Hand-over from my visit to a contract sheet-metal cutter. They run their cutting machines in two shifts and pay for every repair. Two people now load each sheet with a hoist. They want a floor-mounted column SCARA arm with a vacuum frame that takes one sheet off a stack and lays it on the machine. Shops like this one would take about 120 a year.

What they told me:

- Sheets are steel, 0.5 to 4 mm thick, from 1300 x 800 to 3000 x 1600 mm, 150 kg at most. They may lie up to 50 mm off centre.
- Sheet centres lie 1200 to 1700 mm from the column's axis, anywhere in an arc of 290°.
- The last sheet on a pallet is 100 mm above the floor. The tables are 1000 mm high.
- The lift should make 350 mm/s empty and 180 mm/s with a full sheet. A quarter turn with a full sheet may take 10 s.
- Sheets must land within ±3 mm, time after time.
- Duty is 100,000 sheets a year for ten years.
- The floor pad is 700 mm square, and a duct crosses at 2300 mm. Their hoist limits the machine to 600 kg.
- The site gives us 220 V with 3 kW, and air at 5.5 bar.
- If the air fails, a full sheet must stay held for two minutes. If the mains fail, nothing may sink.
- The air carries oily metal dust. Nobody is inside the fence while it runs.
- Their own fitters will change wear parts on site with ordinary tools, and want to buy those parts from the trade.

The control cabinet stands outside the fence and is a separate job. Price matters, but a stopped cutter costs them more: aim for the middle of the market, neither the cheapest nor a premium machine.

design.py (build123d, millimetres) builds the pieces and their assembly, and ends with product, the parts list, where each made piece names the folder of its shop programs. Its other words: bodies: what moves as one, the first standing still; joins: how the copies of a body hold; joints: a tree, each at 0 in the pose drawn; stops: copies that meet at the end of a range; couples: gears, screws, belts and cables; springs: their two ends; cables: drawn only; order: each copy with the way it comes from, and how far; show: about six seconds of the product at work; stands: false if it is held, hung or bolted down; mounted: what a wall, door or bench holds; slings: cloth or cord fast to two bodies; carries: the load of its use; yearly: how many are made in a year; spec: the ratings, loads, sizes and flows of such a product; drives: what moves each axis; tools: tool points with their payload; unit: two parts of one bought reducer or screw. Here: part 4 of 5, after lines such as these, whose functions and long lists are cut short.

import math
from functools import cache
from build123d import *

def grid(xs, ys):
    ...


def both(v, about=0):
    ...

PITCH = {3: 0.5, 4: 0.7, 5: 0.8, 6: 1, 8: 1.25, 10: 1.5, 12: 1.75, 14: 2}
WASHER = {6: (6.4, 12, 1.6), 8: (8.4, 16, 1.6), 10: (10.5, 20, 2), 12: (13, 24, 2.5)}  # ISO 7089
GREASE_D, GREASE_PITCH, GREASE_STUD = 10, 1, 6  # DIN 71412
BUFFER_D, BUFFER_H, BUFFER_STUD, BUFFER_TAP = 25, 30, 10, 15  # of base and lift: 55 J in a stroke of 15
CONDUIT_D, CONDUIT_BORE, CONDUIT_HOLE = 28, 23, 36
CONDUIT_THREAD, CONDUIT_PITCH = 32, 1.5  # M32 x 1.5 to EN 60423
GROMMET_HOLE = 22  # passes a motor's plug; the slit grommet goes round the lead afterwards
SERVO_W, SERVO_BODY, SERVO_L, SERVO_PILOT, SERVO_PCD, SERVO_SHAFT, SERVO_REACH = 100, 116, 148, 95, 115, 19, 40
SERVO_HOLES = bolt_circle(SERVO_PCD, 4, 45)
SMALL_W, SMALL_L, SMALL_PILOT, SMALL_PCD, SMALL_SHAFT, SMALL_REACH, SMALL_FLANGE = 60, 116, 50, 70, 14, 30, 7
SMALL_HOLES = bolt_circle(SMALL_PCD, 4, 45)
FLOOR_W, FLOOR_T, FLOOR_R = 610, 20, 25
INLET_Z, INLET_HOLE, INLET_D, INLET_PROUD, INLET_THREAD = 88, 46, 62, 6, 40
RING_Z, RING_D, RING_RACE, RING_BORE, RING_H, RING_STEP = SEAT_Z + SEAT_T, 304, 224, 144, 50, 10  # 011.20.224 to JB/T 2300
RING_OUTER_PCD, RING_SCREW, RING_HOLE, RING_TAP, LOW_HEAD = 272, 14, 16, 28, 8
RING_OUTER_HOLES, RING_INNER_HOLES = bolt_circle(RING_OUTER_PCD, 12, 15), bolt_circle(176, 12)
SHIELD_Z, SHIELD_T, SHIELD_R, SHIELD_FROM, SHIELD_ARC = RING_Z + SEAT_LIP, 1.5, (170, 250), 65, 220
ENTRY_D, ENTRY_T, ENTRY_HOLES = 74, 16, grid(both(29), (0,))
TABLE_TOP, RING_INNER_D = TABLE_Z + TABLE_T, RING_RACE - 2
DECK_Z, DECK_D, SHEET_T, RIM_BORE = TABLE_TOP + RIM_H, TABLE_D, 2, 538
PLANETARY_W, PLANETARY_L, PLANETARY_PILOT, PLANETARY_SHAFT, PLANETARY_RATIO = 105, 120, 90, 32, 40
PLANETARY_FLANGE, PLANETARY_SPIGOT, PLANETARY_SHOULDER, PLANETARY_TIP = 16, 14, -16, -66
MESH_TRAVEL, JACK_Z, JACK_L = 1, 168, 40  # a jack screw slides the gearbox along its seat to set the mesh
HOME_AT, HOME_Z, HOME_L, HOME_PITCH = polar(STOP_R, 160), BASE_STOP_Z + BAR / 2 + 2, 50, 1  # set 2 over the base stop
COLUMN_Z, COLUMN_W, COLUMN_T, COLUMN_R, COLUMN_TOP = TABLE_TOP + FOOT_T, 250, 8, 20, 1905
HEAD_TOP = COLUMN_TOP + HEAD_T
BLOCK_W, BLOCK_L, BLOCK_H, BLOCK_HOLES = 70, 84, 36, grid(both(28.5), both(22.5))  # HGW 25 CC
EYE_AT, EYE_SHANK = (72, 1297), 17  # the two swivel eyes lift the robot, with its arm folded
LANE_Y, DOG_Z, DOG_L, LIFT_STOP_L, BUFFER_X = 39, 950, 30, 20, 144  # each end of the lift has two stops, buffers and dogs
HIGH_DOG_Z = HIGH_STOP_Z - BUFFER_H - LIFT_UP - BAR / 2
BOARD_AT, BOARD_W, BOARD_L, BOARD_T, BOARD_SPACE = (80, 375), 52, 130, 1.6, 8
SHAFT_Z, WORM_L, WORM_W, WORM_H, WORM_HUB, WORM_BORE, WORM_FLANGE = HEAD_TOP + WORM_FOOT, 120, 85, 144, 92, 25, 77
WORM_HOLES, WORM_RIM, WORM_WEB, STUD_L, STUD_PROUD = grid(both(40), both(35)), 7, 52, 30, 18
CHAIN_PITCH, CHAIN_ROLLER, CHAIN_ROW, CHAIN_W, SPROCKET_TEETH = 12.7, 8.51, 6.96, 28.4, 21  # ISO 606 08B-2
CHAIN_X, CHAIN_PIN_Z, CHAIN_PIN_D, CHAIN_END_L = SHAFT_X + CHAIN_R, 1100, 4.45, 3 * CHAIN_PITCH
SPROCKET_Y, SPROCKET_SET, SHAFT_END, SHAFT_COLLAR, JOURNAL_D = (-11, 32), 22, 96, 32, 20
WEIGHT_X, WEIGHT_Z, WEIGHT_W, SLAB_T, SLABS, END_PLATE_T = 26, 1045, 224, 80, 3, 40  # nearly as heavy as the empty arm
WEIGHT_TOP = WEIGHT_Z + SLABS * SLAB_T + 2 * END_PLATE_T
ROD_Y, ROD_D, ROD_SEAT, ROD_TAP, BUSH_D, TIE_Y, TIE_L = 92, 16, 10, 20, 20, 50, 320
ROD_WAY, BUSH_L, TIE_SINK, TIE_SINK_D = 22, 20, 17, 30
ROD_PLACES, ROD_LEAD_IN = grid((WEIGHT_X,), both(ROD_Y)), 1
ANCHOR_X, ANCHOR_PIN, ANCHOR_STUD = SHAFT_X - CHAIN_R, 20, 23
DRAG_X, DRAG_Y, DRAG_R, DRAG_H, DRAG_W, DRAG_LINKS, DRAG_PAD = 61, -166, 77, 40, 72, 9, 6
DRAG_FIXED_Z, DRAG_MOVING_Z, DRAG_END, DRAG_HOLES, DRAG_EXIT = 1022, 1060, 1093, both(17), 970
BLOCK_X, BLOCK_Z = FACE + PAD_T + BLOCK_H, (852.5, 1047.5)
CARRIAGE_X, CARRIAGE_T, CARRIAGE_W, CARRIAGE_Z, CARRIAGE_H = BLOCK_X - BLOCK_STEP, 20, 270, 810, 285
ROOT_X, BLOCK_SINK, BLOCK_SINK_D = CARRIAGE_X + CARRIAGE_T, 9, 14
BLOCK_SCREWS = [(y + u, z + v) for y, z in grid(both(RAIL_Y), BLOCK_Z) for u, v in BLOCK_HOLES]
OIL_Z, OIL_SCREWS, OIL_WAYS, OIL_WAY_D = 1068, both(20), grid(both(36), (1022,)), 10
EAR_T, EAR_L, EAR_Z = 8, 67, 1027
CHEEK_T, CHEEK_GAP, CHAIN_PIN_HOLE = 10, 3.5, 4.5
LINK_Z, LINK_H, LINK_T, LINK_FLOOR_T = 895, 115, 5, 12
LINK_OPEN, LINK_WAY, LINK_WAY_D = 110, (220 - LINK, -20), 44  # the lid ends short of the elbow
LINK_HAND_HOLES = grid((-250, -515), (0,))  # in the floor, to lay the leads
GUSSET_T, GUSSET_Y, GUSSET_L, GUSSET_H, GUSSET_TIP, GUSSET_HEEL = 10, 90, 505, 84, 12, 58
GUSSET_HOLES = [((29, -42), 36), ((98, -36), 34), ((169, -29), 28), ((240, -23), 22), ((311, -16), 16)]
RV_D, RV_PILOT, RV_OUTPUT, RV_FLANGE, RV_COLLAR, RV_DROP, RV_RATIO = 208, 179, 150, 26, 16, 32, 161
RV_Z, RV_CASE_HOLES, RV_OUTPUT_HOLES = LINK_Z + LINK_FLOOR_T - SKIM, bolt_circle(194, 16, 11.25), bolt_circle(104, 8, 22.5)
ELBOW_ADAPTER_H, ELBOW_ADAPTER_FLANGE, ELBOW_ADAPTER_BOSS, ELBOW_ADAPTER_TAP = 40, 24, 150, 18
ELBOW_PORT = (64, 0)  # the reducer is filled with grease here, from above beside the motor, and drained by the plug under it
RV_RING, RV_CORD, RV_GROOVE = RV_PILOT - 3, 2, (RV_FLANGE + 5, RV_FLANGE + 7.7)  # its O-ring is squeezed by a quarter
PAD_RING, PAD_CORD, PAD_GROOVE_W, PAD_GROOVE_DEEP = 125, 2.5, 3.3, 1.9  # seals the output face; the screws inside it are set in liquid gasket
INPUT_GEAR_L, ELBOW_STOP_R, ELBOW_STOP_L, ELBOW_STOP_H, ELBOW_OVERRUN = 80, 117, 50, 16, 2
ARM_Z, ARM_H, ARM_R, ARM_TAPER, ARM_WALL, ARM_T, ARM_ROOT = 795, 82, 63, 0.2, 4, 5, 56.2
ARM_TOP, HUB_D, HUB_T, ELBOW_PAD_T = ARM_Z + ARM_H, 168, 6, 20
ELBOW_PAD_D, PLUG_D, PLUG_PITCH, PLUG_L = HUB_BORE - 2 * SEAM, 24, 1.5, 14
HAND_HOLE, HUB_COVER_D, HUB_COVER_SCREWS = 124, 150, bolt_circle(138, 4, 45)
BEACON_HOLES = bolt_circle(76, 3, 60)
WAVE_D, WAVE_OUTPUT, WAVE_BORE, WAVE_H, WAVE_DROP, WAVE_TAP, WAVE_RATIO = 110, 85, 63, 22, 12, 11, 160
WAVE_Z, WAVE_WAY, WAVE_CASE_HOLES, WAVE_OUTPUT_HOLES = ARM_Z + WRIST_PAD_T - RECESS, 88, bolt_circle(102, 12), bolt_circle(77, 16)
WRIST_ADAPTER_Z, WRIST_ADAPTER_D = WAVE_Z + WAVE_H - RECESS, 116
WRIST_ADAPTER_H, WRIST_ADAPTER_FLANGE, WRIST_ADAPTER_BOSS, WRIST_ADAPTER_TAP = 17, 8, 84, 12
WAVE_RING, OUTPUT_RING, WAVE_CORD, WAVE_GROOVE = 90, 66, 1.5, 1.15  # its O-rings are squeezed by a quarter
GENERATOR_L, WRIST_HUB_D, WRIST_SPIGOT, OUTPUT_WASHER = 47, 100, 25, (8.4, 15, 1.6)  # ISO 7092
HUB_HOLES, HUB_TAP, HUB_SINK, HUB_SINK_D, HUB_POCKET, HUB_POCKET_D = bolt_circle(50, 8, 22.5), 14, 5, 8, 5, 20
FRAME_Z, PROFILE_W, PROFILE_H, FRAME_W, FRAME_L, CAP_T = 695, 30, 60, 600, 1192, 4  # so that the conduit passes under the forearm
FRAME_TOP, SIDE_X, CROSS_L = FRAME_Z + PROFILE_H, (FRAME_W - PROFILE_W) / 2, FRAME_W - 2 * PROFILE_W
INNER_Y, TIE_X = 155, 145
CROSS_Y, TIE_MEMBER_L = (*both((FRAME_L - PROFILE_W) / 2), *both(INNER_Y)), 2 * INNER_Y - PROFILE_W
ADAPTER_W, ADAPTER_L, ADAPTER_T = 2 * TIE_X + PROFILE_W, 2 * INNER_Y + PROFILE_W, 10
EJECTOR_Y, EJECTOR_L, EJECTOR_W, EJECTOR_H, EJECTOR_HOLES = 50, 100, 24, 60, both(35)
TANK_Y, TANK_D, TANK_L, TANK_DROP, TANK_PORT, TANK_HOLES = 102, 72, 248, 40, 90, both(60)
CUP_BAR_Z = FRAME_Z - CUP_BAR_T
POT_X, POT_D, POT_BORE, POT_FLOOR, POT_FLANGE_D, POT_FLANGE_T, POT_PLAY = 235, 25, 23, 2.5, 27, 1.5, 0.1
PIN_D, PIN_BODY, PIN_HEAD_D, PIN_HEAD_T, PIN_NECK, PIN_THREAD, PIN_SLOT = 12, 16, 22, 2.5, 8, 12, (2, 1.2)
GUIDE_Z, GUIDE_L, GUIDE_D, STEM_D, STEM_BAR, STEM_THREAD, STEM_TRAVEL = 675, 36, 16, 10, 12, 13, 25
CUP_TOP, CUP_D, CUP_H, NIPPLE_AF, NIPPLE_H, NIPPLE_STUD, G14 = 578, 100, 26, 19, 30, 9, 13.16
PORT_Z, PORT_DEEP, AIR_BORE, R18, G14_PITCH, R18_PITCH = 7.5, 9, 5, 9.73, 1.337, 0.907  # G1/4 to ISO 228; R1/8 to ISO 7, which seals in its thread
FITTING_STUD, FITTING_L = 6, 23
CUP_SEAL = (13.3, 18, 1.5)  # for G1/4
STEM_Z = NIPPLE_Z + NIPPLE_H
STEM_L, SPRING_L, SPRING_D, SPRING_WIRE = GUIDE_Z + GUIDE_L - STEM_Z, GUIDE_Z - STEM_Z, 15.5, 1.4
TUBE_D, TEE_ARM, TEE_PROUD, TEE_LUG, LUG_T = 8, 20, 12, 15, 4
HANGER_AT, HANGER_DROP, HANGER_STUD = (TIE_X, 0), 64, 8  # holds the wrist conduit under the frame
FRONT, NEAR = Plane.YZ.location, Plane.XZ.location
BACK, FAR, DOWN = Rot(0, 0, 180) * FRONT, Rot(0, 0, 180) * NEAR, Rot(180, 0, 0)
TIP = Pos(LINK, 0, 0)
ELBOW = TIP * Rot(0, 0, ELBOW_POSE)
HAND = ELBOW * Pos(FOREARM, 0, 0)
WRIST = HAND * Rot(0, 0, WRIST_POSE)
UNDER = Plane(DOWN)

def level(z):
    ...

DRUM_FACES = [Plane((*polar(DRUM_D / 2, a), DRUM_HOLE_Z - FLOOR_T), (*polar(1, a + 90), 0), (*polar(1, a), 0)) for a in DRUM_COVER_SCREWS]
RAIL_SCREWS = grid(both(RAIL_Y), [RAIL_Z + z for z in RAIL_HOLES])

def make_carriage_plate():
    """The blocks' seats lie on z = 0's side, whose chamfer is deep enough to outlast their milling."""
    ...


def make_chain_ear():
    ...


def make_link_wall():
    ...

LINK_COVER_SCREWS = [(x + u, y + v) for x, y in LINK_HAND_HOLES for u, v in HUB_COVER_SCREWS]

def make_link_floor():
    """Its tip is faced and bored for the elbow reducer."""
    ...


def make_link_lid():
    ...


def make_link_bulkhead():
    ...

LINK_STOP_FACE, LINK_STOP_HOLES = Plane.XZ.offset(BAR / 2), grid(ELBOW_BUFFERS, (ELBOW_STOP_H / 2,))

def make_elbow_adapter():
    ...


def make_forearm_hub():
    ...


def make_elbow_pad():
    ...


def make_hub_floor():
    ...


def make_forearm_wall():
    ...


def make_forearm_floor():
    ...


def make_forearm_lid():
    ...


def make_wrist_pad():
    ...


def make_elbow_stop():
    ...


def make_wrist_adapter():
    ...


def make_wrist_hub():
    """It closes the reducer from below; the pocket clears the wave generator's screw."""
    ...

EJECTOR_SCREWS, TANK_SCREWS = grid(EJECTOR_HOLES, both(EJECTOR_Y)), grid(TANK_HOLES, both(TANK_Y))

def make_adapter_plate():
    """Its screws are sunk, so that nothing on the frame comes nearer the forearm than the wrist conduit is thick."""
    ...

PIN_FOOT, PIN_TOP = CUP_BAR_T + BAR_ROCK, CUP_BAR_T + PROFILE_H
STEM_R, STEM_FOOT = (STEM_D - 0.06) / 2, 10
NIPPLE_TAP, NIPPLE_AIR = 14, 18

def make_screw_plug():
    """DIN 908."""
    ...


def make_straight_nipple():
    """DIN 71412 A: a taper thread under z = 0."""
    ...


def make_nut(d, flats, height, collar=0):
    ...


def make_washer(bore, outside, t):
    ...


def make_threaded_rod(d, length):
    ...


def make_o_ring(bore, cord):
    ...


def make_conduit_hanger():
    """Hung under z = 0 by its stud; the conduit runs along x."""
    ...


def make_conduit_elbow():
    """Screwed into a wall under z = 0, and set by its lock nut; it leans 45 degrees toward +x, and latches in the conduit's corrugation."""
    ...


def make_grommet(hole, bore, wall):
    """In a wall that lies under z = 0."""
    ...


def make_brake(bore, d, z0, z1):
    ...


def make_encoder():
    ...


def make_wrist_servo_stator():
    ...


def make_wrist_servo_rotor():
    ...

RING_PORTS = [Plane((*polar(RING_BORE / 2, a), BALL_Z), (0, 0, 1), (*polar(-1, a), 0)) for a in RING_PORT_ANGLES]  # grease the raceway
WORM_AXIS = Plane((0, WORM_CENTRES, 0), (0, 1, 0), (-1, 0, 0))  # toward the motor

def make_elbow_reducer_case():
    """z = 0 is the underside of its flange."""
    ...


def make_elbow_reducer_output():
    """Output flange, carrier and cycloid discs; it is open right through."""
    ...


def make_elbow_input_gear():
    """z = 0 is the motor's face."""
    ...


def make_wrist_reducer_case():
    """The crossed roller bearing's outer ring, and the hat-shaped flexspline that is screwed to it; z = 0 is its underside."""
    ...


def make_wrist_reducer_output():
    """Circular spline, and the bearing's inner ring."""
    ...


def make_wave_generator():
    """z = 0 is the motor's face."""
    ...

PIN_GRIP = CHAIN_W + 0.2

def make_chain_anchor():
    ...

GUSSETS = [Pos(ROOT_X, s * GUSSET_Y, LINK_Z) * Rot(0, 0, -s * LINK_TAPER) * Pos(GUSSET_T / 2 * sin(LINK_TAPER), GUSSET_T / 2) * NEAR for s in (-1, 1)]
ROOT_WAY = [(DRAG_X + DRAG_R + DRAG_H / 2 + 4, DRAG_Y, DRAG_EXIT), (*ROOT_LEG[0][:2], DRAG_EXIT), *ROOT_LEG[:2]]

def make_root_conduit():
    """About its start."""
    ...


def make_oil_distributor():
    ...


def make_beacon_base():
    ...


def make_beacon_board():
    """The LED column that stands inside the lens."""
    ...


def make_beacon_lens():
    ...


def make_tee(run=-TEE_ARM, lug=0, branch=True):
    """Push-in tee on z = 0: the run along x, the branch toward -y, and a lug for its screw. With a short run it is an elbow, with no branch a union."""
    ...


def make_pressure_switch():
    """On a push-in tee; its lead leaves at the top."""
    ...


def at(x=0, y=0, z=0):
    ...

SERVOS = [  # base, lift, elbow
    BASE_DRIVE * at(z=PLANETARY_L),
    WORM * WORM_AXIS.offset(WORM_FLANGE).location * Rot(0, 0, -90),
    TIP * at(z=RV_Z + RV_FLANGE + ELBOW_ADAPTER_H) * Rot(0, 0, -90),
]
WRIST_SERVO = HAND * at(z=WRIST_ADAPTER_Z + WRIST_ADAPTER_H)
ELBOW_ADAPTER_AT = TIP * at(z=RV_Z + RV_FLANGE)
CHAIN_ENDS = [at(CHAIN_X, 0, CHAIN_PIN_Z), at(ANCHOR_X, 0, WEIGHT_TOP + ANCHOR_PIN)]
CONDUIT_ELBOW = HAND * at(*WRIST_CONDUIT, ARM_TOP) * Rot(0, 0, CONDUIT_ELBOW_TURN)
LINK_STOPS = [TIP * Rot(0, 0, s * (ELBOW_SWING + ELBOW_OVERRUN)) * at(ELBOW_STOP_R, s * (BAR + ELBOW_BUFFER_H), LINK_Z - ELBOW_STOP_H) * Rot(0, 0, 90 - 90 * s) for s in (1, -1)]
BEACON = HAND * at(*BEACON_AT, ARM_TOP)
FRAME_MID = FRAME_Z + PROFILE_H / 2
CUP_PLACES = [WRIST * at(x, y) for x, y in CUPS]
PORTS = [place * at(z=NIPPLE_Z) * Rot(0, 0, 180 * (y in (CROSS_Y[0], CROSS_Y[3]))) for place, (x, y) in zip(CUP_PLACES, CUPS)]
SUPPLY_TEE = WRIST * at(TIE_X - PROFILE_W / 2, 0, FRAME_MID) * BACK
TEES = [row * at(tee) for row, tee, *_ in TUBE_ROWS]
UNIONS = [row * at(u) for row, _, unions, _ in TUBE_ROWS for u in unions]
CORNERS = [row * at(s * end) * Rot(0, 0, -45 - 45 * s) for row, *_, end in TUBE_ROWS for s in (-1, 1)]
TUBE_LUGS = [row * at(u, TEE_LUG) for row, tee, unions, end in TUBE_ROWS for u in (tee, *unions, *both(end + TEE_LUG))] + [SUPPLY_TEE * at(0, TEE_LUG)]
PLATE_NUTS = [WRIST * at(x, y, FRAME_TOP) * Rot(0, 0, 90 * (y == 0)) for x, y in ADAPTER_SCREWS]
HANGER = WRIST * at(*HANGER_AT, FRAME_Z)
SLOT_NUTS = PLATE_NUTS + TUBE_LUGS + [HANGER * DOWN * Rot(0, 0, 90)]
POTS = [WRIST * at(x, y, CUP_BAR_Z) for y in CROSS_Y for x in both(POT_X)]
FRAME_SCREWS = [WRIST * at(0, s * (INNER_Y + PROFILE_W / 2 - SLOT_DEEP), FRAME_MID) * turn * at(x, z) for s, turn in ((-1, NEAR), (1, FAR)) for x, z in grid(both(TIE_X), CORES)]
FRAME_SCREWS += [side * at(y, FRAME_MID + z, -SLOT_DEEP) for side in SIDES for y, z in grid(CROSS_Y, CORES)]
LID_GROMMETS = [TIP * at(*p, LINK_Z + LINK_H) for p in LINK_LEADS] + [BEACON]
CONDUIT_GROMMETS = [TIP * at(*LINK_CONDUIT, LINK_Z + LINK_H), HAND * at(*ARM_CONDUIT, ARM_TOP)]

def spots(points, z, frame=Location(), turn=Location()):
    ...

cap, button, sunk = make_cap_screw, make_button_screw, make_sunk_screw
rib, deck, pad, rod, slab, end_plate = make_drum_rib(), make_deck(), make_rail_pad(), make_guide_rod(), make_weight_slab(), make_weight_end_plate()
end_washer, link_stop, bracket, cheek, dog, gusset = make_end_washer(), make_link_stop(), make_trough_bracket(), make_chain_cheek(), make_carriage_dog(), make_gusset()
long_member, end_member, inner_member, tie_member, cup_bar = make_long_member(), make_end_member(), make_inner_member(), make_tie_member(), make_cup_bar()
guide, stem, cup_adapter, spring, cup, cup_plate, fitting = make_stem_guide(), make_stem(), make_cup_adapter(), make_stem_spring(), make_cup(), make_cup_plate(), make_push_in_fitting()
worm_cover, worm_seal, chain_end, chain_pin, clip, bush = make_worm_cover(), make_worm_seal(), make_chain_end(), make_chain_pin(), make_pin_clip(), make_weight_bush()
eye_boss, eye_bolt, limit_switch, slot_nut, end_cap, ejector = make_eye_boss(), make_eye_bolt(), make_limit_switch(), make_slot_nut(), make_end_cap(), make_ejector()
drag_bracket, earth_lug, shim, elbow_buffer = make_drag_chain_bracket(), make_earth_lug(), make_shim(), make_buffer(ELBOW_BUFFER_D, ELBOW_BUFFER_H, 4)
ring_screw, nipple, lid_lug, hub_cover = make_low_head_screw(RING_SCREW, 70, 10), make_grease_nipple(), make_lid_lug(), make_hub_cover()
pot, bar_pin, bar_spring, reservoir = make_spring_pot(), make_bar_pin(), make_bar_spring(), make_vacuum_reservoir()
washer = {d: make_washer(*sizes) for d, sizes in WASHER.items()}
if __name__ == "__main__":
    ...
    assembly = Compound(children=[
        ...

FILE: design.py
        *[s * NEAR * at(z=CHAIN_W / 2 - PIN_GRIP - 0.62) * Rot(0, 0, 180) * clip for s in CHAIN_ENDS],  # Pin clip

        *[s * rod for s in spots(ROD_PLACES, COLUMN_TOP)],  # Guide rod
        *[s * cap(8, 30) for s in spots(ROD_PLACES, HEAD_TOP)],  # Guide rod screw
        *[s * end_plate for s in (at(WEIGHT_X, 0, WEIGHT_Z + END_PLATE_T) * DOWN, at(WEIGHT_X, 0, WEIGHT_TOP - END_PLATE_T))],  # Weight end plate
        *[at(WEIGHT_X, 0, WEIGHT_Z + END_PLATE_T + k * SLAB_T) * slab for k in range(SLABS)],  # Weight slab
        *[s * bush for s in spots(ROD_PLACES, WEIGHT_Z, turn=DOWN) + spots(ROD_PLACES, WEIGHT_TOP)],  # Weight bush
        *[at(WEIGHT_X, y, (WEIGHT_Z + WEIGHT_TOP + TIE_L) / 2) * make_threaded_rod(12, TIE_L) for y in both(TIE_Y)],  # Tie rod
        *[at(WEIGHT_X, y, z) * turn * at(z=-TIE_SINK) * washer[12] for z, turn in ((WEIGHT_Z, DOWN), (WEIGHT_TOP, at())) for y in both(TIE_Y)],  # Tie washer
        *[at(WEIGHT_X, y, z) * turn * at(z=WASHER[12][2] - TIE_SINK) * make_nut(12, 18, 10.8, 3.6) for z, turn in ((WEIGHT_Z, DOWN), (WEIGHT_TOP, at())) for y in both(TIE_Y)],  # Tie nut
        at(ANCHOR_X, 0, WEIGHT_TOP) * make_chain_anchor(),  # Chain anchor-1
        at(ANCHOR_X, 0, WEIGHT_TOP) * make_nut(12, 18, 6),  # Anchor nut-1

        at(CARRIAGE_X, 0, CARRIAGE_Z) * FRONT * make_carriage_plate(),  # Carriage plate-1
        *[s * cap(8, 20) for s in spots(BLOCK_SCREWS, ROOT_X - BLOCK_SINK, FRONT)],  # Block screw
        *[at(CHAIN_X, y + CHEEK_T / 2, CHAIN_PIN_Z) * NEAR * cheek for y in both((CHEEK_GAP + CHEEK_T) / 2)],  # Chain cheek
        *[at(CARRIAGE_X, y, z) * BACK * dog for y, z in grid(both(LANE_Y), (DOG_Z, HIGH_DOG_Z))],  # Carriage dog
        at(CARRIAGE_X, -CARRIAGE_W / 2, EAR_Z) * FRONT * make_chain_ear(),  # Drag chain ear-1
        at(ROOT_X, 0, OIL_Z) * FRONT * make_oil_distributor(),  # Oil distributor-1
        *[at(ROOT_X + 14, y, OIL_Z) * FRONT * cap(5, 25) for y in OIL_SCREWS],  # Distributor screw
        TIP * at(z=LINK_Z) * make_link_wall(),  # Link wall-1
        TIP * at(z=LINK_Z) * make_link_floor(),  # Link floor-1
        TIP * at(z=LINK_Z + LINK_H - LINK_T) * make_link_lid(),  # Link lid-1
        TIP * at(-LINK_OPEN - LINK_T, 0, LINK_Z + LINK_FLOOR_T) * FRONT * make_link_bulkhead(),  # Link bulkhead-1
        *[s * gusset for s in GUSSETS],  # Gusset
        GUSSETS[0] * at(*GUSSET_HOLES[0][0], GUSSET_T) * make_grommet(CONDUIT_HOLE, CONDUIT_D, GUSSET_T),  # Gusset grommet-1
        at(*ROOT_WAY[0]) * make_root_conduit(),  # Root conduit-1
        *[s * make_grommet(GROMMET_HOLE, 11, LINK_T) for s in LID_GROMMETS],  # Lid grommet
        *[s * make_grommet(CONDUIT_HOLE, CONDUIT_D, LINK_T) for s in CONDUIT_GROMMETS],  # Conduit grommet
        TIP * at(*LINK_WAY, LINK_Z) * DOWN * make_grommet(LINK_WAY_D, 38, LINK_FLOOR_T),  # Floor grommet-1
        *[s * hub_cover for s in spots(LINK_HAND_HOLES, LINK_Z - SHEET_T, TIP)],  # Link cover
        *[s * button(4, 6) for s in spots(LINK_COVER_SCREWS, LINK_Z - SHEET_T, TIP, DOWN)],  # Short screw, thread lock
        *[s * link_stop for s in LINK_STOPS],  # Link stop
        *[s * LINK_STOP_FACE.location * at(*hole) * elbow_buffer for s in LINK_STOPS for hole in LINK_STOP_HOLES],  # Elbow buffer

        TIP * at(z=RV_Z) * make_elbow_reducer_case(),  # Elbow reducer case-1
        TIP * at(z=RV_Z + sum(RV_GROOVE) / 2) * make_o_ring(RV_RING, RV_CORD),  # Elbow reducer O-ring-1
        ELBOW * at(z=RV_Z) * make_elbow_reducer_output(),  # Elbow reducer output-1
        SERVOS[2] * make_elbow_input_gear(),  # Elbow input gear-1
        SERVOS[2] * at(z=-INPUT_GEAR_L) * DOWN * cap(6, 50),  # Input gear screw, thread lock-1
        ELBOW_ADAPTER_AT * make_elbow_adapter(),  # Elbow motor adapter-1
        ELBOW_ADAPTER_AT * at(*ELBOW_PORT, ELBOW_ADAPTER_H) * make_straight_nipple(),  # Straight grease nipple-1
        *[s * cap(8, 60) for s in spots(RV_CASE_HOLES, ELBOW_ADAPTER_FLANGE, ELBOW_ADAPTER_AT)],  # Elbow case screw
        *[s * cap(10, 35) for s in spots(RV_OUTPUT_HOLES, ARM_TOP - ELBOW_PAD_T, ELBOW, DOWN)],  # Elbow output screw

        ELBOW * at(z=ARM_Z) * make_forearm_hub(),  # Forearm hub-1
        ELBOW * at(z=ARM_TOP - ELBOW_PAD_T) * make_elbow_pad(),  # Elbow pad-1
        ELBOW * at(z=RV_Z - RV_DROP - PAD_GROOVE_DEEP + PAD_CORD / 2) * make_o_ring(PAD_RING, PAD_CORD),  # Elbow pad O-ring-1
        ELBOW * at(z=ARM_TOP - ELBOW_PAD_T) * DOWN * make_screw_plug(),  # Drain plug-1
        ELBOW * at(z=ARM_Z) * make_hub_floor(),  # Hub floor-1
        ELBOW * at(z=ARM_Z - SHEET_T) * hub_cover,  # Hub cover-1
        *[s * button(4, 6) for s in spots(HUB_COVER_SCREWS, ARM_Z - SHEET_T, ELBOW, DOWN)],  # Short screw, thread lock
        HAND * at(z=ARM_Z) * make_forearm_wall(),  # Forearm wall-1
        HAND * at(z=ARM_Z) * make_forearm_floor(),  # Forearm floor-1
        HAND * at(z=ARM_TOP - ARM_T) * make_forearm_lid(),  # Forearm lid-1
        HAND * at(z=ARM_Z) * make_wrist_pad(),  # Wrist pad-1
        ELBOW * at(ELBOW_STOP_R, 0, ARM_TOP) * make_elbow_stop(),  # Elbow stop-1
        CONDUIT_ELBOW * make_conduit_elbow(),  # Conduit elbow-1
        BEACON * make_beacon_base(),  # Beacon base-1
        BEACON * make_beacon_board(),  # Beacon lamp-1
        BEACON * make_beacon_lens(),  # Beacon lens-1
        *[s * button(4, 12) for s in spots(BEACON_HOLES, 4, BEACON)],  # Small screw

        HAND * at(z=WAVE_Z) * make_wrist_reducer_case(),  # Wrist reducer case-1
        HAND * at(z=WAVE_Z + WAVE_H - WAVE_GROOVE + WAVE_CORD / 2) * make_o_ring(WAVE_RING, WAVE_CORD),  # Wrist reducer O-ring-1
        WRIST * at(z=WAVE_Z) * make_wrist_reducer_output(),  # Wrist reducer output-1
        WRIST * at(z=WAVE_Z - WAVE_DROP + WAVE_GROOVE - WAVE_CORD / 2) * make_o_ring(OUTPUT_RING, WAVE_CORD),  # Wrist output O-ring-1
        WRIST_SERVO * make_wave_generator(),  # Wave generator-1
        WRIST_SERVO * at(z=-GENERATOR_L) * DOWN * cap(5, 25),  # Wave generator screw, thread lock-1
        HAND * at(z=WRIST_ADAPTER_Z) * make_wrist_adapter(),  # Wrist motor adapter-1
        *[s * cap(4, 35) for s in spots(WAVE_CASE_HOLES, WRIST_ADAPTER_Z + WRIST_ADAPTER_FLANGE, HAND)],  # Wrist case screw
        WRIST_SERVO * make_wrist_servo_stator(),  # Wrist servo stator-1
        WRIST_SERVO * make_wrist_servo_rotor(),  # Wrist servo rotor-1
        WRIST_SERVO * make_brake(16, 48, 62, 84),  # Wrist servo brake-1
        WRIST_SERVO * at(z=90) * make_encoder(),  # Wrist servo encoder-1
        *[s * cap(5, 16) for s in spots(SMALL_HOLES, SMALL_FLANGE, WRIST_SERVO)],  # Wrist servo screw

        WRIST * at(z=FRAME_TOP + ADAPTER_T) * make_wrist_hub(),  # Wrist hub-1
        *[s * cap(4, 30) for s in spots(WAVE_OUTPUT_HOLES, FRAME_TOP + ADAPTER_T + HUB_SINK, WRIST, DOWN)],  # Wrist hub screw
        WRIST * at(z=FRAME_TOP) * make_adapter_plate(),  # Adapter plate-1
        *[s * make_washer(*OUTPUT_WASHER) for s in spots(HUB_HOLES, FRAME_TOP, WRIST, DOWN)],  # Wrist output washer
        *[s * cap(8, 20) for s in spots(HUB_HOLES, FRAME_TOP - OUTPUT_WASHER[2], WRIST, DOWN)],  # Wrist output screw
        *[WRIST * at(z=FRAME_MID) * turn * at(SIDE_X) * long_member for turn in (FAR, NEAR)],  # Long member
        *[WRIST * at(0, y, FRAME_MID) * FRONT * end_member for y in CROSS_Y[:2]],  # End member
        *[WRIST * at(z=FRAME_MID) * turn * at(INNER_Y) * inner_member for turn in (BACK, FRONT)],  # Inner member
        *[WRIST * at(x, 0, FRAME_MID) * NEAR * tie_member for x in both(TIE_X)],  # Tie member

        *[s * button(8, 35) for s in FRAME_SCREWS],  # Frame screw
        *[WRIST * at(z=FRAME_MID) * turn * at(x, 0, FRAME_L / 2) * end_cap for turn in (NEAR, FAR) for x in both(SIDE_X)],  # End cap
        *[s * slot_nut for s in SLOT_NUTS],  # Slot nut
        HANGER * make_conduit_hanger(),  # Conduit hanger-1
        *[s * at(z=ADAPTER_T) * sunk(6, 16) for s in PLATE_NUTS],  # Adapter plate screw
        *[WRIST * at(0, y, CUP_BAR_Z) * cup_bar for y in CROSS_Y],  # Cup bar
        *[s * at(z=PIN_FOOT) * pot for s in POTS],  # Spring pot
        *[s * at(z=PIN_FOOT + POT_FLOOR) * bar_spring for s in POTS],  # Bar spring
        *[s * bar_pin for s in POTS],  # Bar pin
        *[s * DOWN * washer[6] for s in POTS],  # Bar washer
        *[s * DOWN * at(z=WASHER[6][2]) * make_nut(6, 10, 5.2, 1.8) for s in POTS],  # Bar nut
        *[WRIST * at(0, y, FRAME_TOP) * ejector for y in both(EJECTOR_Y)],  # Ejector
        *[s * sunk(4, 16) for s in spots(EJECTOR_SCREWS, FRAME_TOP + ADAPTER_T, WRIST)],  # Ejector screw
        *[WRIST * Rot(0, 0, a) * at(0, TANK_Y, FRAME_TOP) * reservoir for a in (180, 0)],  # Vacuum reservoir
        *[s * sunk(5, 16) for s in spots(TANK_SCREWS, FRAME_TOP + ADAPTER_T, WRIST)],  # Reservoir screw
        *[s * make_tee() for s in TEES],  # Tube tee
        SUPPLY_TEE * make_pressure_switch(),  # Pressure switch-1
        *[s * make_tee(branch=False) for s in UNIONS],  # Tube union
        *[s * make_tee(-7, -TEE_LUG) for s in CORNERS],  # Tube elbow
        *[s * at(z=LUG_T) * button(6, 12) for s in TUBE_LUGS],  # Bracket screw
        *[s * at(z=GUIDE_Z) * guide for s in CUP_PLACES],  # Stem guide
        *[s * at(z=z) * make_nut(GUIDE_D, 24, 8) for z in (CUP_BAR_Z - 8, FRAME_Z) for s in CUP_PLACES],  # Guide nut
        *[s * at(z=STEM_Z) * stem for s in CUP_PLACES],  # Stem
        *[s * at(z=STEM_Z) * spring for s in CUP_PLACES],  # Stem spring
        *[s * at(z=GUIDE_Z + GUIDE_L) * washer[8] for s in CUP_PLACES],  # Stem washer
        *[s * at(z=GUIDE_Z + GUIDE_L + WASHER[8][2]) * make_nut(8, 13, 6.8, 2.4) for s in CUP_PLACES],  # Stem nut
        *[s * cup_adapter for s in PORTS],  # Cup adapter
        *[s * at(0, -NIPPLE_AF / 2, PORT_Z) * NEAR * fitting for s in PORTS],  # Push-in fitting
        *[s * at(z=CUP_TOP) * make_washer(*CUP_SEAL) for s in CUP_PLACES],  # Cup seal
        *[s * at(z=CUP_TOP) * cup_plate for s in CUP_PLACES],  # Suction cup plate
        *[s * at(z=CUP_TOP) * cup for s in CUP_PLACES],  # Suction cup
    ])


# ---- The product


def xyz(place):
    return [round(v, 2) + 0.0 for v in (place.position if isinstance(place, Location) else place)]


def toward(frame, x, y):
    return [round(v, 5) + 0.0 for v in (frame * at(x, y)).position - frame.position]


def copies(name, *numbers):
    """Copies of a piece: all up to one number, or from one number to another."""
    first, last = (1, *numbers)[-2:]
    return [f"{name}-{k}" for k in range(first, last + 1)]


def one(*names):
    return [f"{name}-1" for name in names]


def made(material, finish, *names):
    return {name: {"folder": name.lower().replace(" ", "_"), "material": material, "finish": finish} for name in names}


def bought(name, finish, grams=None, material=None, threads=None):
    words = {"bought": name, "finish": finish, "grams": grams, "material": material, "threads": threads}
    return {word: value for word, value in words.items() if value}


def thread(d, points, on, depth, pitch=None, male=False):
    """Threads that run depth deep under a plane."""
    return [{"male": male, "d": d, "pitch": pitch or PITCH[d], "from": xyz(on.location * at(*p)), "to": xyz(on.location * at(*p, -depth))} for p in points]


MIDDLE, STEEL, ALUMINIUM = [(0, 0)], "mild steel S235", "aluminium 6061-T6"
WHITE, ORANGE, BLACK, ZINC, BLACKED, GREEN, EARTH = "#e6e6e4 paint", "#f57a00 paint", "black paint", "zinc steel", "blackened steel", "#3f9a3a plastic", "#8fb021 plastic"
SERVO = "AC servo motor 100 flange, 220 V 1.2 kW, 4 N m 3000 rpm, with holding brake 24 V 4 N m and 17-bit absolute encoder"
WRIST_MOTOR = "AC servo motor 60 flange, high inertia, 220 V 400 W, 1.27 N m 3000 rpm, with holding brake 24 V 1.3 N m and 17-bit absolute encoder"
SLEWING = "four-point contact slewing ring bearing 011.20.224, inner ring tapped M14, hardened and ground external gear m3 z105, sealed"
PLANETARY = "planetary gearbox, frame 105, two stages 40:1, 290 N m, 5 arcmin, with output bearings for 9.2 kN"
WORM_GEARBOX = "worm gearbox NMRV 050, 30:1"
CYCLOIDAL = "cycloidal reducer RV-100N, 161:1, with angular contact main bearings and seal"
STRAIN_WAVE = "strain wave reducer SHG-25-160-2SO, 160:1, with crossed roller bearing"
PROFILE_RAIL, PILLOW_BLOCK = "profile rail guide HG 25, 1680 long, with two HGW25CC blocks", "pillow block bearing UCP 204"
LUBRICATOR, LAMP, SUCTION_CUP = "electric oil lubricator 24 V 15 W, 0.5 l, with level switch", "LED beacon 24 V 3 W, red", "flat suction cup 100 with cleats, silicone, G1/4"
DRAG_CHAIN = "drag chain 37 x 69, R 77, with end brackets that have brass M5 bushes"
SCREWS = {  # socket cap screws are of class 12.9
    "ISO4762": {
        "Turntable screw": "M14x45", "Foot screw": "M10x35", "Pillow block screw": "M10x55", "Elbow output screw": "M10x35",
        "Servo screw": "M8x20", "Guide rod screw": "M8x30", "Block screw": "M8x20", "Wrist output screw": "M8x20", "Planetary screw": "M8x30", "Elbow case screw": "M8x60", "Head screw": "M8x12",
        "Earth screw": "M6x10", "Rail screw": "M6x25", "Lead clamp screw": "M6x60", "Lead entry screw": "M5x35",
        "Input gear screw, thread lock": "M6x50", "Wave generator screw, thread lock": "M5x25",
        "Drag chain screw": "M5x16", "Distributor screw": "M5x25", "Wrist servo screw": "M5x16", "Wrist case screw": "M4x35", "Wrist hub screw": "M4x30", "Board screw": "M3x6",
    },
    "ISO7380": {
        "Frame screw": "M8x35", "Bracket screw": "M6x12", "Cover screw, thread lock": "M5x10", "Pedestal screw, thread lock": "M5x10",
        "Small screw": "M4x12", "Guard screw": "M4x12", "Clip screw": "M4x8", "Short screw, thread lock": "M4x6",
    },
    "ISO10642": {"Shaft screw, thread lock": "M8x20", "Adapter plate screw": "M6x16", "Reservoir screw": "M5x16", "Ejector screw": "M4x16"},
    "ISO4026": {"Jack screw, thread lock": f"M8x{JACK_L}", "Sprocket set screw, thread lock": "M6x16", "Insert set screw, thread lock": "M6x6"},
    "ISO7089": {"Tie washer": "M12", "Pillow block washer": "M10", "Stem washer": "M8", "Bar washer": "M6"},
    "ISO7040": {"Tie nut": "M12", "Gearbox nut": "M8", "Stem nut": "M8", "Bar nut": "M6"},
    "ISO4035": {"Guide nut": "M16x1.5", "Anchor nut": "M12"},
    "ISO2338": {"Dowel": "10x30"},
    "DIN6799": {"Pin clip": "3.2"},
    "ROD": {"Tie rod": f"M12x{TIE_L}", "Gearbox stud, thread lock": f"M8x{STUD_L}"},
}

PIECES = {
    **made(STEEL, BLACK, "Floor plate", "Drum", "Drum rib", "Ring support", "Ring seat", "Inlet boss", "Base stop", "Window guard", "Drum cover", "Lead shield"),
    **made(STEEL, WHITE, "Turntable", "Skirt", "Deck rim", "Base striker", "Column foot", "Column", "Head plate", "Rail pad", "Eye boss", "Lift stop", "Lead drum", "Lead partition"),
    **made(STEEL, WHITE, "Deck", "Drive cover", "Drive cover lid", "Lid lug", "Hatch cover", "Service cover", "Trough", "Trough hood", "Trough bracket"),
    **made(STEEL, ORANGE, "Carriage plate", "Chain cheek", "Carriage dog", "Drag chain ear", "Link wall", "Link floor", "Link lid", "Link bulkhead", "Link stop", "Gusset"),
    **made(STEEL, ORANGE, "Forearm hub", "Elbow pad", "Hub floor", "Hub cover", "Forearm wall", "Forearm floor", "Forearm lid", "Wrist pad", "Elbow stop"),
    **made(STEEL, BLACKED, "Bearing riser", "Weight slab", "Weight end plate"),
    **made(STEEL, ZINC, "Cup bar"),
    **made("free-cutting steel 11SMnPb30", BLACKED, "End washer"),
    **made("steel C45", BLACKED, "Lift shaft", "Wrist hub"),
    **made("steel C45", "steel", "Guide rod"),
    **made(ALUMINIUM, "black anodised aluminium", "Elbow motor adapter", "Wrist motor adapter"),
    **made(ALUMINIUM, "aluminium", "Adapter plate"),
    **made("aluminium 6063-T6", "aluminium", "Long member", "End member", "Inner member", "Tie member"),
    **made("brass C360", "nickel", "Stem guide", "Cup adapter", "Spring pot"),
    **made("stainless steel 303", "stainless steel", "Stem", "Bar pin"),
    **made("spring steel", "steel", "Bar spring"),
    **made("stainless steel 304", "stainless steel", "Stem spring"),
    **made("FR4", "green plastic", "Junction board"),
    **{name: {"bought": f"{standard} {size}"} for standard, sizes in SCREWS.items() for name, size in sizes.items()},
    "Slewing ring outer": bought(SLEWING, "steel", 12400, "alloy steel 42CrMo4"),
    "Slewing ring inner": bought(SLEWING, "steel", 9100, "alloy steel 42CrMo4", thread(RING_SCREW, RING_INNER_HOLES, level(RING_H + RING_STEP), RING_TAP) + [t for port in RING_PORTS for t in thread(GREASE_D, MIDDLE, port, GREASE_STUD + 3, GREASE_PITCH)]),
    "Ring screw": bought("low head socket screw DIN 7984 M14 x 70, class 10.9", BLACKED, material="alloy steel 42CrMo4", threads=thread(RING_SCREW, MIDDLE, level(-36), 34, male=True)),
    "Grease nipple": bought("grease nipple DIN 71412 C, M10 x 1 taper, 90 degrees", ZINC, material=STEEL, threads=thread(GREASE_D, MIDDLE, level(1), GREASE_STUD + 1, GREASE_PITCH, True)),
    "Straight grease nipple": bought("grease nipple DIN 71412 A, M10 x 1 taper", ZINC, material=STEEL, threads=thread(GREASE_D, MIDDLE, level(1), GREASE_STUD + 1, GREASE_PITCH, True)),
    "Drain plug": bought("screw plug DIN 908 M24 x 1.5, with sealing ring", ZINC, material=STEEL, threads=thread(PLUG_D, MIDDLE, Plane.XY, PLUG_L, PLUG_PITCH, True)),
    "Elbow pad O-ring": bought(f"O-ring {PAD_RING} x {PAD_CORD}", "black rubber", material="rubber NBR"),
    "Planetary gearbox case": bought(PLANETARY, "steel", 4000, threads=thread(8, SERVO_HOLES, level(PLANETARY_L), 16)),
    "Planetary gearbox output": bought(PLANETARY, "steel", 2700, threads=thread(8, MIDDLE, UNDER.offset(-PLANETARY_TIP), 19)),
    "Planetary gearbox input": bought(PLANETARY, "steel", 300),
    "Pinion": bought("stock spur gear m3 z21, 30 wide, 50 long with its hub, hardened teeth, bore 32 with keyway", "steel", material="steel C45"),
    "Servo stator": bought(SERVO, BLACK, 3300),
    "Servo rotor": bought(SERVO, "steel", 1300, threads=thread(6, MIDDLE, UNDER.offset(SERVO_REACH), 16)),
    "Servo brake": bought(SERVO, BLACKED, 700),
    "Servo encoder": bought(SERVO, "black plastic", 80),
    "Wrist servo stator": bought(WRIST_MOTOR, BLACK, 1000),
    "Wrist servo rotor": bought(WRIST_MOTOR, "steel", 450, threads=thread(5, MIDDLE, UNDER.offset(SMALL_REACH), 14)),
    "Wrist servo brake": bought(WRIST_MOTOR, BLACKED, 270),
    "Wrist servo encoder": bought(WRIST_MOTOR, "black plastic", 80),
    "Worm gearbox case": bought(WORM_GEARBOX, "#9a9c9e paint", 1750, "aluminium A380", thread(8, SERVO_HOLES, WORM_AXIS.offset(WORM_FLANGE), 12)),
    "Worm gearbox cover": bought(WORM_GEARBOX, "aluminium", 80),
    "Worm gearbox seal": bought(WORM_GEARBOX, "#5a2a22 plastic", 10, "rubber"),
    "Worm gearbox plug": bought(WORM_GEARBOX, ZINC, 3),
    "Worm gearbox cap": bought(WORM_GEARBOX, "black plastic", 10, "rubber"),
    "Worm wheel": bought(WORM_GEARBOX, BLACKED, 1050),
    "Worm": bought(WORM_GEARBOX, "steel", 550),
    "Elbow reducer case": bought(CYCLOIDAL, BLACKED, 4800),
    "Elbow reducer output": bought(CYCLOIDAL, BLACKED, 8200, threads=thread(10, RV_OUTPUT_HOLES, UNDER.offset(RV_DROP), 21)),
    "Elbow reducer O-ring": bought(CYCLOIDAL, "black rubber", material="rubber NBR"),
    "Elbow input gear": bought(CYCLOIDAL, "steel", 300),
    "Wrist reducer case": bought(STRAIN_WAVE, BLACKED, 560),
    "Wrist reducer output": bought(STRAIN_WAVE, BLACKED, 550, threads=thread(4, WAVE_OUTPUT_HOLES, UNDER.offset(WAVE_DROP), WAVE_TAP)),
    "Wrist reducer O-ring": bought(STRAIN_WAVE, "black rubber", material="rubber NBR"),
    "Wrist output O-ring": bought(STRAIN_WAVE, "black rubber", material="rubber NBR"),
    "Wave generator": bought(STRAIN_WAVE, "steel", 200),
    "Guide rail": bought(PROFILE_RAIL, "steel", 5400, "bearing steel 100Cr6"),
    "Guide block": bought(PROFILE_RAIL, "steel", 590, "bearing steel 100Cr6", thread(8, BLOCK_HOLES, level(BLOCK_H), 14)),
    "Pillow block": bought(PILLOW_BLOCK, "#9a9c9e paint", 520, "cast iron"),
    "Pillow block insert": bought(PILLOW_BLOCK, "steel", 140, "bearing steel 100Cr6", thread(6, [(0, 15.5)], Plane((-14.5, 0, 0), (0, -1, 0), (-1, 0, 0)), 4.5)),
    "Sprocket": bought("duplex sprocket 08B-2 z21, hardened teeth, bore 25 with keyway", BLACKED, 1130, "steel C45", thread(6, [(0, SPROCKET_SET)], Plane((-32, 0, 0), (0, -1, 0), (-1, 0, 0)), 19.5)),
    "Wheel key": bought("parallel key DIN 6885 A 8 x 7 x 63", "steel", material="steel C45"),
    "Sprocket key": bought("parallel key DIN 6885 A 8 x 7 x 32", "steel", material="steel C45"),
    "Lift chain end": bought("end links of duplex roller chain 08B-2", BLACKED, 60, "alloy steel 42CrMo4"),
    "Chain pin": bought("chain anchor pin 4.45 x 31, hardened", "steel", material="alloy steel 42CrMo4"),
    "Chain anchor": bought("chain anchor bolt M12 for 08B-2", ZINC, 80, "steel C45", thread(12, MIDDLE, level(6), 6 + ANCHOR_STUD, male=True)),
    "Weight bush": bought("flanged bush 16 x 20 x 20, sintered bronze", "bronze", material="sintered bronze"),
    "Buffer": bought("polyurethane buffer 25 x 30, 90 Shore A, M8 stud", "black rubber", 30, "TPU", thread(8, MIDDLE, Plane.XY, BUFFER_STUD, male=True)),
    "Elbow buffer": bought("polyurethane buffer 15 x 25, 90 Shore A, M4 stud", "black rubber", 8, "TPU", thread(4, MIDDLE, Plane.XY, BUFFER_STUD, male=True)),
    "Eye bolt": bought("swivel lifting eye M10, 0.4 t in any direction", ZINC, material="alloy steel 42CrMo4", threads=thread(10, MIDDLE, Plane.XY, EYE_SHANK, male=True)),
    "Bearing shim": bought("slotted alignment shim 35 x 30 x 0.7", "stainless steel", material="stainless steel 304"),
    "Wrist output washer": bought("small washer ISO 7092, size 8", ZINC, material=STEEL),
    "Cup seal": bought("sealing washer G1/4, 13.3 x 18 x 1.5", "white plastic", material="PA6"),
    "Motor lead clip": bought("P-clip 16", "black plastic", material="PA6"),
    "Switch lead clip": bought("P-clip 4", "black plastic", material="PA6"),
    "Conduit hanger": bought("pipe hanger 28, with M6 stud", ZINC, 60, STEEL, thread(6, MIDDLE, level(HANGER_STUD), HANGER_STUD, male=True)),
    "Conduit elbow": bought("conduit fitting 45 degrees, M32 x 1.5 for AD 28, with lock nut and strain relief", "black plastic", 35, "PA6", thread(CONDUIT_THREAD, MIDDLE, Plane.XY, 8, CONDUIT_PITCH, True)),
    "Lead clamp": bought("split cable clamp for a flat bundle 21 x 37, rubber-lined", "black plastic", 35, "PA6"),
    "Lead entry": bought("split cable entry 74, with strain relief insert and two brass M5 bushes", "black plastic", 60, "PA6", thread(5, ENTRY_HOLES, Plane.XY, ENTRY_T)),
    "Shield spacer": bought("hexagon spacer M5 x 75, male and female", ZINC, material=STEEL, threads=thread(5, MIDDLE, Plane.XY, 8, male=True) + thread(5, MIDDLE, level(SHIELD_Z - FLOOR_T), 10)),
    "Deck spacer": bought("hexagon spacer M5 x 25, male and female", ZINC, material=STEEL, threads=thread(5, MIDDLE, Plane.XY, 8, male=True) + thread(5, MIDDLE, level(DECK_Z - TABLE_TOP), 10)),
    "Board spacer": bought("hexagon spacer M3 x 8, male and female", "brass", material="brass C360", threads=thread(3, MIDDLE, Plane.XY, 6, male=True) + thread(3, MIDDLE, level(BOARD_SPACE), 6)),
    "Slot nut": bought("slot nut M6, 30 series, slot 8", ZINC, material=STEEL, threads=thread(6, MIDDLE, level(-0.7), 7.2)),
    "End cap": bought("profile end cap 30 x 60", "black plastic", material="PA6"),
    "Drag chain": {**bought(DRAG_CHAIN, "black plastic", 1100, "PA6"), "flexible": True},  # its links are stiff, and fold on their pivots
    "Drag chain bracket": bought(DRAG_CHAIN, "black plastic", 15, "PA6", thread(5, grid(DRAG_HOLES, (0,)), Plane.XY, DRAG_PAD + 3)),
    "Root conduit": bought("corrugated conduit AD 28, divisible", "black plastic", 35, "PA6"),
    "Wall grommet": bought("slit grommet 22 x 11, for a wall of 8", "black rubber", material="rubber"),
    "Rear grommet": bought("grommet 40 x 34, for a wall of 8", "black rubber", material="rubber"),
    "Side grommet": bought("grommet 50 x 44, for a wall of 8", "black rubber", material="rubber"),
    "Head grommet": bought("slit grommet 22 x 7, for a wall of 15", "black rubber", material="rubber"),
    "Floor grommet": bought("grommet 44 x 38, for a wall of 12", "black rubber", material="rubber"),
    "Lid grommet": bought("slit grommet 22 x 11, for a wall of 5", "black rubber", material="rubber"),
    "Conduit grommet": bought("conduit grommet 36 x 28, for a wall of 5", "black rubber", material="rubber"),
    "Gusset grommet": bought("conduit grommet 36 x 28, for a wall of 10", "black rubber", material="rubber"),
    "Base connector": bought("bulkhead connector M40 x 1.5 for power, signals and air, keyed, with conduit clamp", "black plastic", 150, threads=thread(INLET_THREAD, MIDDLE, Plane.XY, 13, 1.5, True)),
    "Earth lug": bought("earth cable lug M6", "tin", material="copper"),
    "Home switch": bought("inductive home switch M12 x 1, range 4, 24 V PNP", "nickel", 30, threads=thread(12, MIDDLE, level(TABLE_TOP - HOME_Z), TABLE_TOP - HOME_Z, HOME_PITCH, True)),
    "Limit switch": bought("flat inductive proximity sensor 20 x 32, range 4, 24 V PNP", "black plastic", 15),
    "Lubricator head": bought(LUBRICATOR, "#1d3f7d paint", 1100),
    "Lubricator tank": bought(LUBRICATOR, "clear", 130, "PC"),
    "Lubricator cap": bought(LUBRICATOR, "#b5221c plastic", 10, "PP"),
    "Oil distributor": bought("metering oil distributor, four outlets", "brass", 100, "brass C360"),
    "Beacon base": bought(LAMP, "#d9d2c8 plastic", 60, "ABS"),
    "Beacon lamp": bought(LAMP, "white plastic", 30),
    "Beacon lens": bought(LAMP, "#cf0a1e plastic", 48, "PC"),
    "Ejector": bought("compact vacuum ejector, nozzle 1.5, with 24 V vacuum valve (normally open), blow-off valve, check valve, filter and vacuum switch", "dark grey plastic", 300, threads=thread(4, grid(EJECTOR_HOLES, (0,)), Plane.XY, 10)),
    "Vacuum reservoir": bought("vacuum reservoir 0.9 l, with three-way push-in fitting 8", "aluminium", 350, ALUMINIUM, thread(5, grid(TANK_HOLES, (0,)), Plane.XY, 9)),
    "Tube tee": bought("push-in tee 8, with mounting lug", "white plastic", 14),
    "Pressure switch": bought("pressure switch 0 to 10 bar, 24 V PNP, on a push-in tee 8 with mounting lug", "dark grey plastic", 45),
    "Tube elbow": bought("push-in elbow 8, with mounting lug", "white plastic", 11),
    "Tube union": bought("push-in union 8, with mounting lug", "white plastic", 10),
    "Push-in fitting": bought("push-in fitting R1/8 x 8, taper thread with sealant", "nickel", 16, threads=thread(R18, MIDDLE, level(1), FITTING_STUD + 1, R18_PITCH, True)),
    "Suction cup plate": bought(SUCTION_CUP, "aluminium", 30, ALUMINIUM, thread(G14, MIDDLE, Plane.XY, 12, G14_PITCH)),
    "Suction cup": bought(SUCTION_CUP, "#f2f2f0 plastic", 75, "silicone"),
}
PIECES["Column"]["inside"] = BLACKED  # the tube keeps its mill scale
PIECES["Stem"]["threads"] = thread(8, MIDDLE, level(-2), STEM_FOOT - 2, male=True) + thread(8, MIDDLE, level(STEM_L + STEM_THREAD), STEM_THREAD - 2, male=True)
PIECES["Cup adapter"]["threads"] = thread(8, MIDDLE, level(NIPPLE_H), NIPPLE_TAP) + thread(G14, MIDDLE, level(-2), NIPPLE_STUD - 2, G14_PITCH, True) + thread(R18, [(0, PORT_Z)], Plane.XZ.offset(NIPPLE_AF / 2), PORT_DEEP, R18_PITCH)
PIECES["Bar pin"]["threads"] = thread(6, MIDDLE, level(-1.5), PIN_THREAD - 1.5, male=True)
PIECES["Link cover"] = PIECES["Hub cover"]
PIECES["Base buffer"] = PIECES["Buffer"]
PIECES["Stem guide"]["threads"] = thread(GUIDE_D, MIDDLE, level(GUIDE_L), GUIDE_L, 1.5, True)

# ---- Order of assembly: weldments are finished beforehand, and the carriage and the counterweight hang on their locking bars until the chain is on
UP, BELOW, AHEAD, BEHIND, NEAR_SIDE, FAR_SIDE = [0, 0, 1], [0, 0, -1], [1, 0, 0], [-1, 0, 0], [0, -1, 0], [0, 1, 0]
LEFT, RIGHT, NEAR_END, FAR_END = toward(WRIST, -1, 0), toward(WRIST, 1, 0), toward(WRIST, 0, -1), toward(WRIST, 0, 1)


def put(names, way=None, travel=None, **words):
    return {"put": names.split(", ") if isinstance(names, str) else names, **({"from": way, "travel": travel} if way else {}), **words}


def group(name, way, travel, *steps):
    """A group that is built aside, and the step that puts it in."""
    return [{"group": name, "steps": list(steps)}, put(["@" + name], way, travel)]


def servo(k, way):
    return [put([f"Servo {part}-{k}" for part in ("stator", "rotor", "brake", "encoder")], way, 50), put(copies("Servo screw", 4 * k - 3, 4 * k), way, 130)]


THROUGH_HATCH = [[12, 0, 0], [0, 80, 0], [-60, 0, 0]]
COVERED = [k + 1 for k, (y, z) in enumerate(RAIL_SCREWS) if any(abs(z - middle) < BLOCK_L / 2 + 6 for middle in BLOCK_Z)]
NUT_PLACES = {f"Slot nut-{k}": (WRIST.inverse() * place).position for k, place in enumerate(SLOT_NUTS, 1)}
NUTS_ALONG = [name for name, p in NUT_PLACES.items() if abs(p.X) > CROSS_L / 2]
NUTS_IN_TIES = [name for name, p in NUT_PLACES.items() if name not in NUTS_ALONG and abs(p.Y) < TIE_MEMBER_L / 2]
NUTS_ACROSS = [name for name in NUT_PLACES if name not in NUTS_ALONG + NUTS_IN_TIES]
PEDESTAL_STEPS = [
    put("Floor plate-1"), put("Ring support-1", UP, 20), put("Ring seat-1", UP, 20), put("Drum-1", UP, 100), put(copies("Drum rib", 4), UP, 140),
    put("Inlet boss-1", NEAR_SIDE, 20), put("Base stop-1", UP, 40), put("Base connector-1", NEAR_SIDE, 20), put("Earth lug-1", UP, 140), put("Earth screw-1", UP, 150),
    put("Base buffer-1", path=[[0, -10.5, 0], [0, 0, 40]]), put("Base buffer-2", path=[[0, 10.5, 0], [0, 0, 40]]),
    put(copies("Lead clamp", 2), UP, 140), put(copies("Lead clamp screw", 4), UP, 150), put(copies("Shield spacer", 3), UP, 140), put("Lead shield-1", UP, 70), put(copies("Pedestal screw, thread lock", 3), UP, 70),
    put("Drum cover-1", FAR_SIDE, 60), *[put([f"Pedestal screw, thread lock-{k}"], xyz(face.z_dir), 70) for k, face in enumerate(DRUM_FACES, 4)],
    put(one("Slewing ring outer", "Slewing ring inner"), UP, 70), put(copies("Ring screw", 12), UP, 90),
]
TURRET_STEPS = [
    *[put([f"Grease nipple-{k}"], path=[xyz(20 * port.z_dir), [0, 0, 50]]) for k, port in enumerate(RING_PORTS, 1)],
    *group(
        "turntable", UP, 140, put("Turntable-1"), put("Skirt-1", UP, 50), put("Deck rim-1", UP, 20), put("Base striker-1", BELOW, 30), put("Lead drum-1", BELOW, 40),
        put("Lead entry-1", BELOW, 140), put(copies("Lead entry screw", 2), UP, 70),
    ),
    put(copies("Turntable screw", 12), UP, 80), put(copies("Dowel", 2), UP, 50), put("Home switch-1", UP, 60), put("Grease nipple-3", UP, 40),
    *group(
        "base gearbox", UP, 100, put(one("Planetary gearbox case", "Planetary gearbox output", "Planetary gearbox input")),
        put("Pinion-1", BELOW, 50), put("End washer-1", BELOW, 20), put(one("Shaft screw, thread lock"), BELOW, 40),
    ),
    *[put(copies("Planetary screw", k, k + 1), path=[[0, 0, 36], [0, side * 40, 0]]) for k, side in ((1, 1), (3, -1))],  # with an angled key
    put(one("Jack screw, thread lock"), BEHIND, 50), *servo(1, UP),
    *group(
        "column", UP, 280, put("Column foot-1"), put("Column-1", UP, 20), put("Lead partition-1", UP, 1670), put("Head plate-1", UP, 20), put(copies("Rail pad", 4), AHEAD, 60),
        put(copies("Lift stop", 4), AHEAD, 60), put(copies("Head screw", 2), UP, 30), put("Buffer-5", path=[[0, 0, -160], [0, 160, 0]]),
        put("Eye boss-1", NEAR_SIDE, 60), put("Eye boss-2", FAR_SIDE, 60), put("Window guard-1", BELOW, 740), put(copies("Guard screw", 4), BEHIND, 30),
        *group(
            "counterweight", BELOW, 1760, put("Weight end plate-1"), put(copies("Weight bush", 2), BELOW, 30), *[put([slab], UP, 20) for slab in copies("Weight slab", SLABS)],
            put("Weight end plate-2", UP, 20), put(copies("Weight bush", 3, 4), UP, 30), put(copies("Tie rod", 2), UP, TIE_L + 10),
            put(copies("Tie washer", 2), BELOW, 30), put(copies("Tie nut", 2), BELOW, 30), put(copies("Tie washer", 3, 4), UP, 30), put(copies("Tie nut", 3, 4), UP, 30),
            *group("chain anchor", UP, 40, put("Chain anchor-1"), put("Anchor nut-1", BELOW, 30)),
            put("Lift chain end-2", UP, 40), put("Chain pin-2", NEAR_SIDE, 130), put("Pin clip-2", AHEAD, 20),
            put(copies("Guide rod", 2), UP, 1220),
        ),
        put(copies("Guide rod screw", 2), UP, 40),
        put(["Guide rail-1", *copies("Guide block", 2)], AHEAD, 60), put(["Guide rail-2", *copies("Guide block", 3, 4)], AHEAD, 60),
        put([screw for k, screw in enumerate(copies("Rail screw", len(RAIL_SCREWS)), 1) if k not in COVERED], AHEAD, 60),
        put([f"Rail screw-{k}" for k in COVERED], AHEAD, 60, aside={b: [0, 0, 400] for b in copies("Guide block", 4)}),
        put("Eye bolt-1", NEAR_SIDE, 60), put("Eye bolt-2", FAR_SIDE, 60),
    ),
    put(copies("Foot screw", 10), UP, 50), put(copies("Deck spacer", 10), UP, 40),
    put(["Wall grommet-1", *copies("Rear grommet", 2)], BEHIND, 20), put("Wall grommet-2, Side grommet-1", NEAR_SIDE, 20), put("Wall grommet-3", AHEAD, 20), put("Head grommet-1", UP, 30),
    put("Earth lug-2", BEHIND, 160), put("Earth screw-2", BEHIND, 160), put(copies("Motor lead clip", 2), path=THROUGH_HATCH), put(copies("Clip screw", 2), path=THROUGH_HATCH),
    put(copies("Switch lead clip", 3), AHEAD, 60), put(copies("Clip screw", 3, 5), AHEAD, 60),
    put("Deck-1", FAR_SIDE, 280), put("Deck-2", NEAR_SIDE, 280), put(copies("Cover screw, thread lock", 6), UP, 20),
    put(copies("Buffer", 2), UP, 30), put(copies("Buffer", 3, 4), BELOW, 30),
    put(copies("Limit switch", 2), AHEAD, 60), put(copies("Small screw", 4), AHEAD, 60),
    put(copies("Board spacer", 4), BEHIND, 160), put("Junction board-1", BEHIND, 160), put(copies("Board screw", 4), BEHIND, 160),
    put(one("Lubricator head", "Lubricator tank", "Lubricator cap"), BEHIND, 160), put(copies("Bracket screw", 2), BEHIND, 160),
    *group("drive cover", BEHIND, 180, put("Drive cover-1"), put(copies("Lid lug", 4), UP, 20), put("Drive cover lid-1", UP, 20), put(copies("Cover screw, thread lock", 23, 26), UP, 20)),
    put(copies("Cover screw, thread lock", 7, 10), UP, 20), put(copies("Service cover", 2), FAR_SIDE, 20), put(copies("Cover screw, thread lock", 27, 34), FAR_SIDE, 20),
    put(copies("Gearbox stud, thread lock", 4), UP, 40),
    *group(
        "lift drive", UP, 40, put([*one("Worm gearbox case", "Worm wheel", "Worm", "Worm gearbox plug", "Worm gearbox cap"), *copies("Worm gearbox cover", 2), *copies("Worm gearbox seal", 2)]),
        *group("lift shaft", FAR_SIDE, 110, put("Lift shaft-1"), put(one("Wheel key", "Sprocket key"), AHEAD, 20), put("Sprocket-1", FAR_SIDE, 120), put(one("Sprocket set screw, thread lock"), BEHIND, 40)),
        put("End washer-2", NEAR_SIDE, 20), put(["Shaft screw, thread lock-2"], NEAR_SIDE, 30), *servo(2, BEHIND),
    ),
    *[put([f"Gearbox nut-{k}"], path=[[0, 0, 11.5], [0, y, 0], [x, 0, 0]]) for k, (x, y) in enumerate(grid(both(30), both(18)), 1)],
    put("Bearing riser-1", FAR_SIDE, 80), put(copies("Bearing shim", 2), FAR_SIDE, 80), put(one("Pillow block", "Pillow block insert"), FAR_SIDE, 80),
    put(copies("Pillow block washer", 2), UP, 70), put(copies("Pillow block screw", 2), UP, 70), put(one("Insert set screw, thread lock"), BEHIND, 220),
    put("Hatch cover-1", BEHIND, 20), put(copies("Cover screw, thread lock", 11, 16), BEHIND, 20), put(copies("Trough bracket", 2), NEAR_SIDE, 20), put(copies("Cover screw, thread lock", 17, 20), NEAR_SIDE, 50),
    *group("trough", NEAR_SIDE, 60, put("Trough-1"), put("Trough hood-1", UP, 20)), put(copies("Short screw, thread lock", 2), BEHIND, 20), put(copies("Short screw, thread lock", 3, 4), AHEAD, 20),
]
CARRIAGE_STEPS = [
    *group(
        "first link", AHEAD, 60, put("Carriage plate-1"), put("Link floor-1", AHEAD, 20), put("Link wall-1", UP, 130), put("Link bulkhead-1", UP, 120), put("Link lid-1", UP, 20),
        put(copies("Gusset", 2), BELOW, 100), put(copies("Chain cheek", 2), UP, 60), put(copies("Carriage dog", 4), BEHIND, 40),
        put("Drag chain ear-1", NEAR_SIDE, 20), put(copies("Link stop", 2), BELOW, 20),
        put("Lift chain end-1", UP, 40), put("Chain pin-1", NEAR_SIDE, 50), put("Pin clip-1", AHEAD, 20),
    ),
    *[put(copies("Block screw", k, k + 3) + copies("Block screw", k + 8, k + 11), path=[[40, 0, 0], [0, 0, z]]) for k, z in ((1, -120), (5, 120))],
    put("Oil distributor-1", UP, 50), put(copies("Distributor screw", 2), AHEAD, 40),
    put([*copies("Lid grommet", 2), "Conduit grommet-1"], UP, 20), put("Gusset grommet-1", NEAR_SIDE, 30), put("Floor grommet-1", BELOW, 30),
    put(copies("Link cover", 2), BELOW, 100), put(copies("Short screw, thread lock", 5, 12), BELOW, 100),
    *[put(copies("Elbow buffer", 3 * k - 2, 3 * k), toward(stop, 0, -1), 15) for k, stop in enumerate(LINK_STOPS, 1)],
    put(one("Elbow reducer case", "Elbow reducer O-ring", "Elbow reducer output"), UP, 150),
    *group("elbow adapter", UP, 100, put("Elbow motor adapter-1"), put("Straight grease nipple-1", UP, 20)), put(copies("Elbow case screw", 16), UP, 130),
    *group("elbow motor", UP, 130, put(servo(3, UP)[0]["put"]), put("Elbow input gear-1", BELOW, 40), put(one("Input gear screw, thread lock"), BELOW, 60)), servo(3, UP)[1],
]
HARNESS_STEPS = [
    put(["Drag chain-1", *copies("Drag chain bracket", 2)], path=[[0, 0, -45], [0, -100, 0]]), put(copies("Cover screw, thread lock", 21, 22), BEHIND, 90), put(copies("Drag chain screw", 2), AHEAD, 30), put("Root conduit-1", NEAR_SIDE, 60),
]
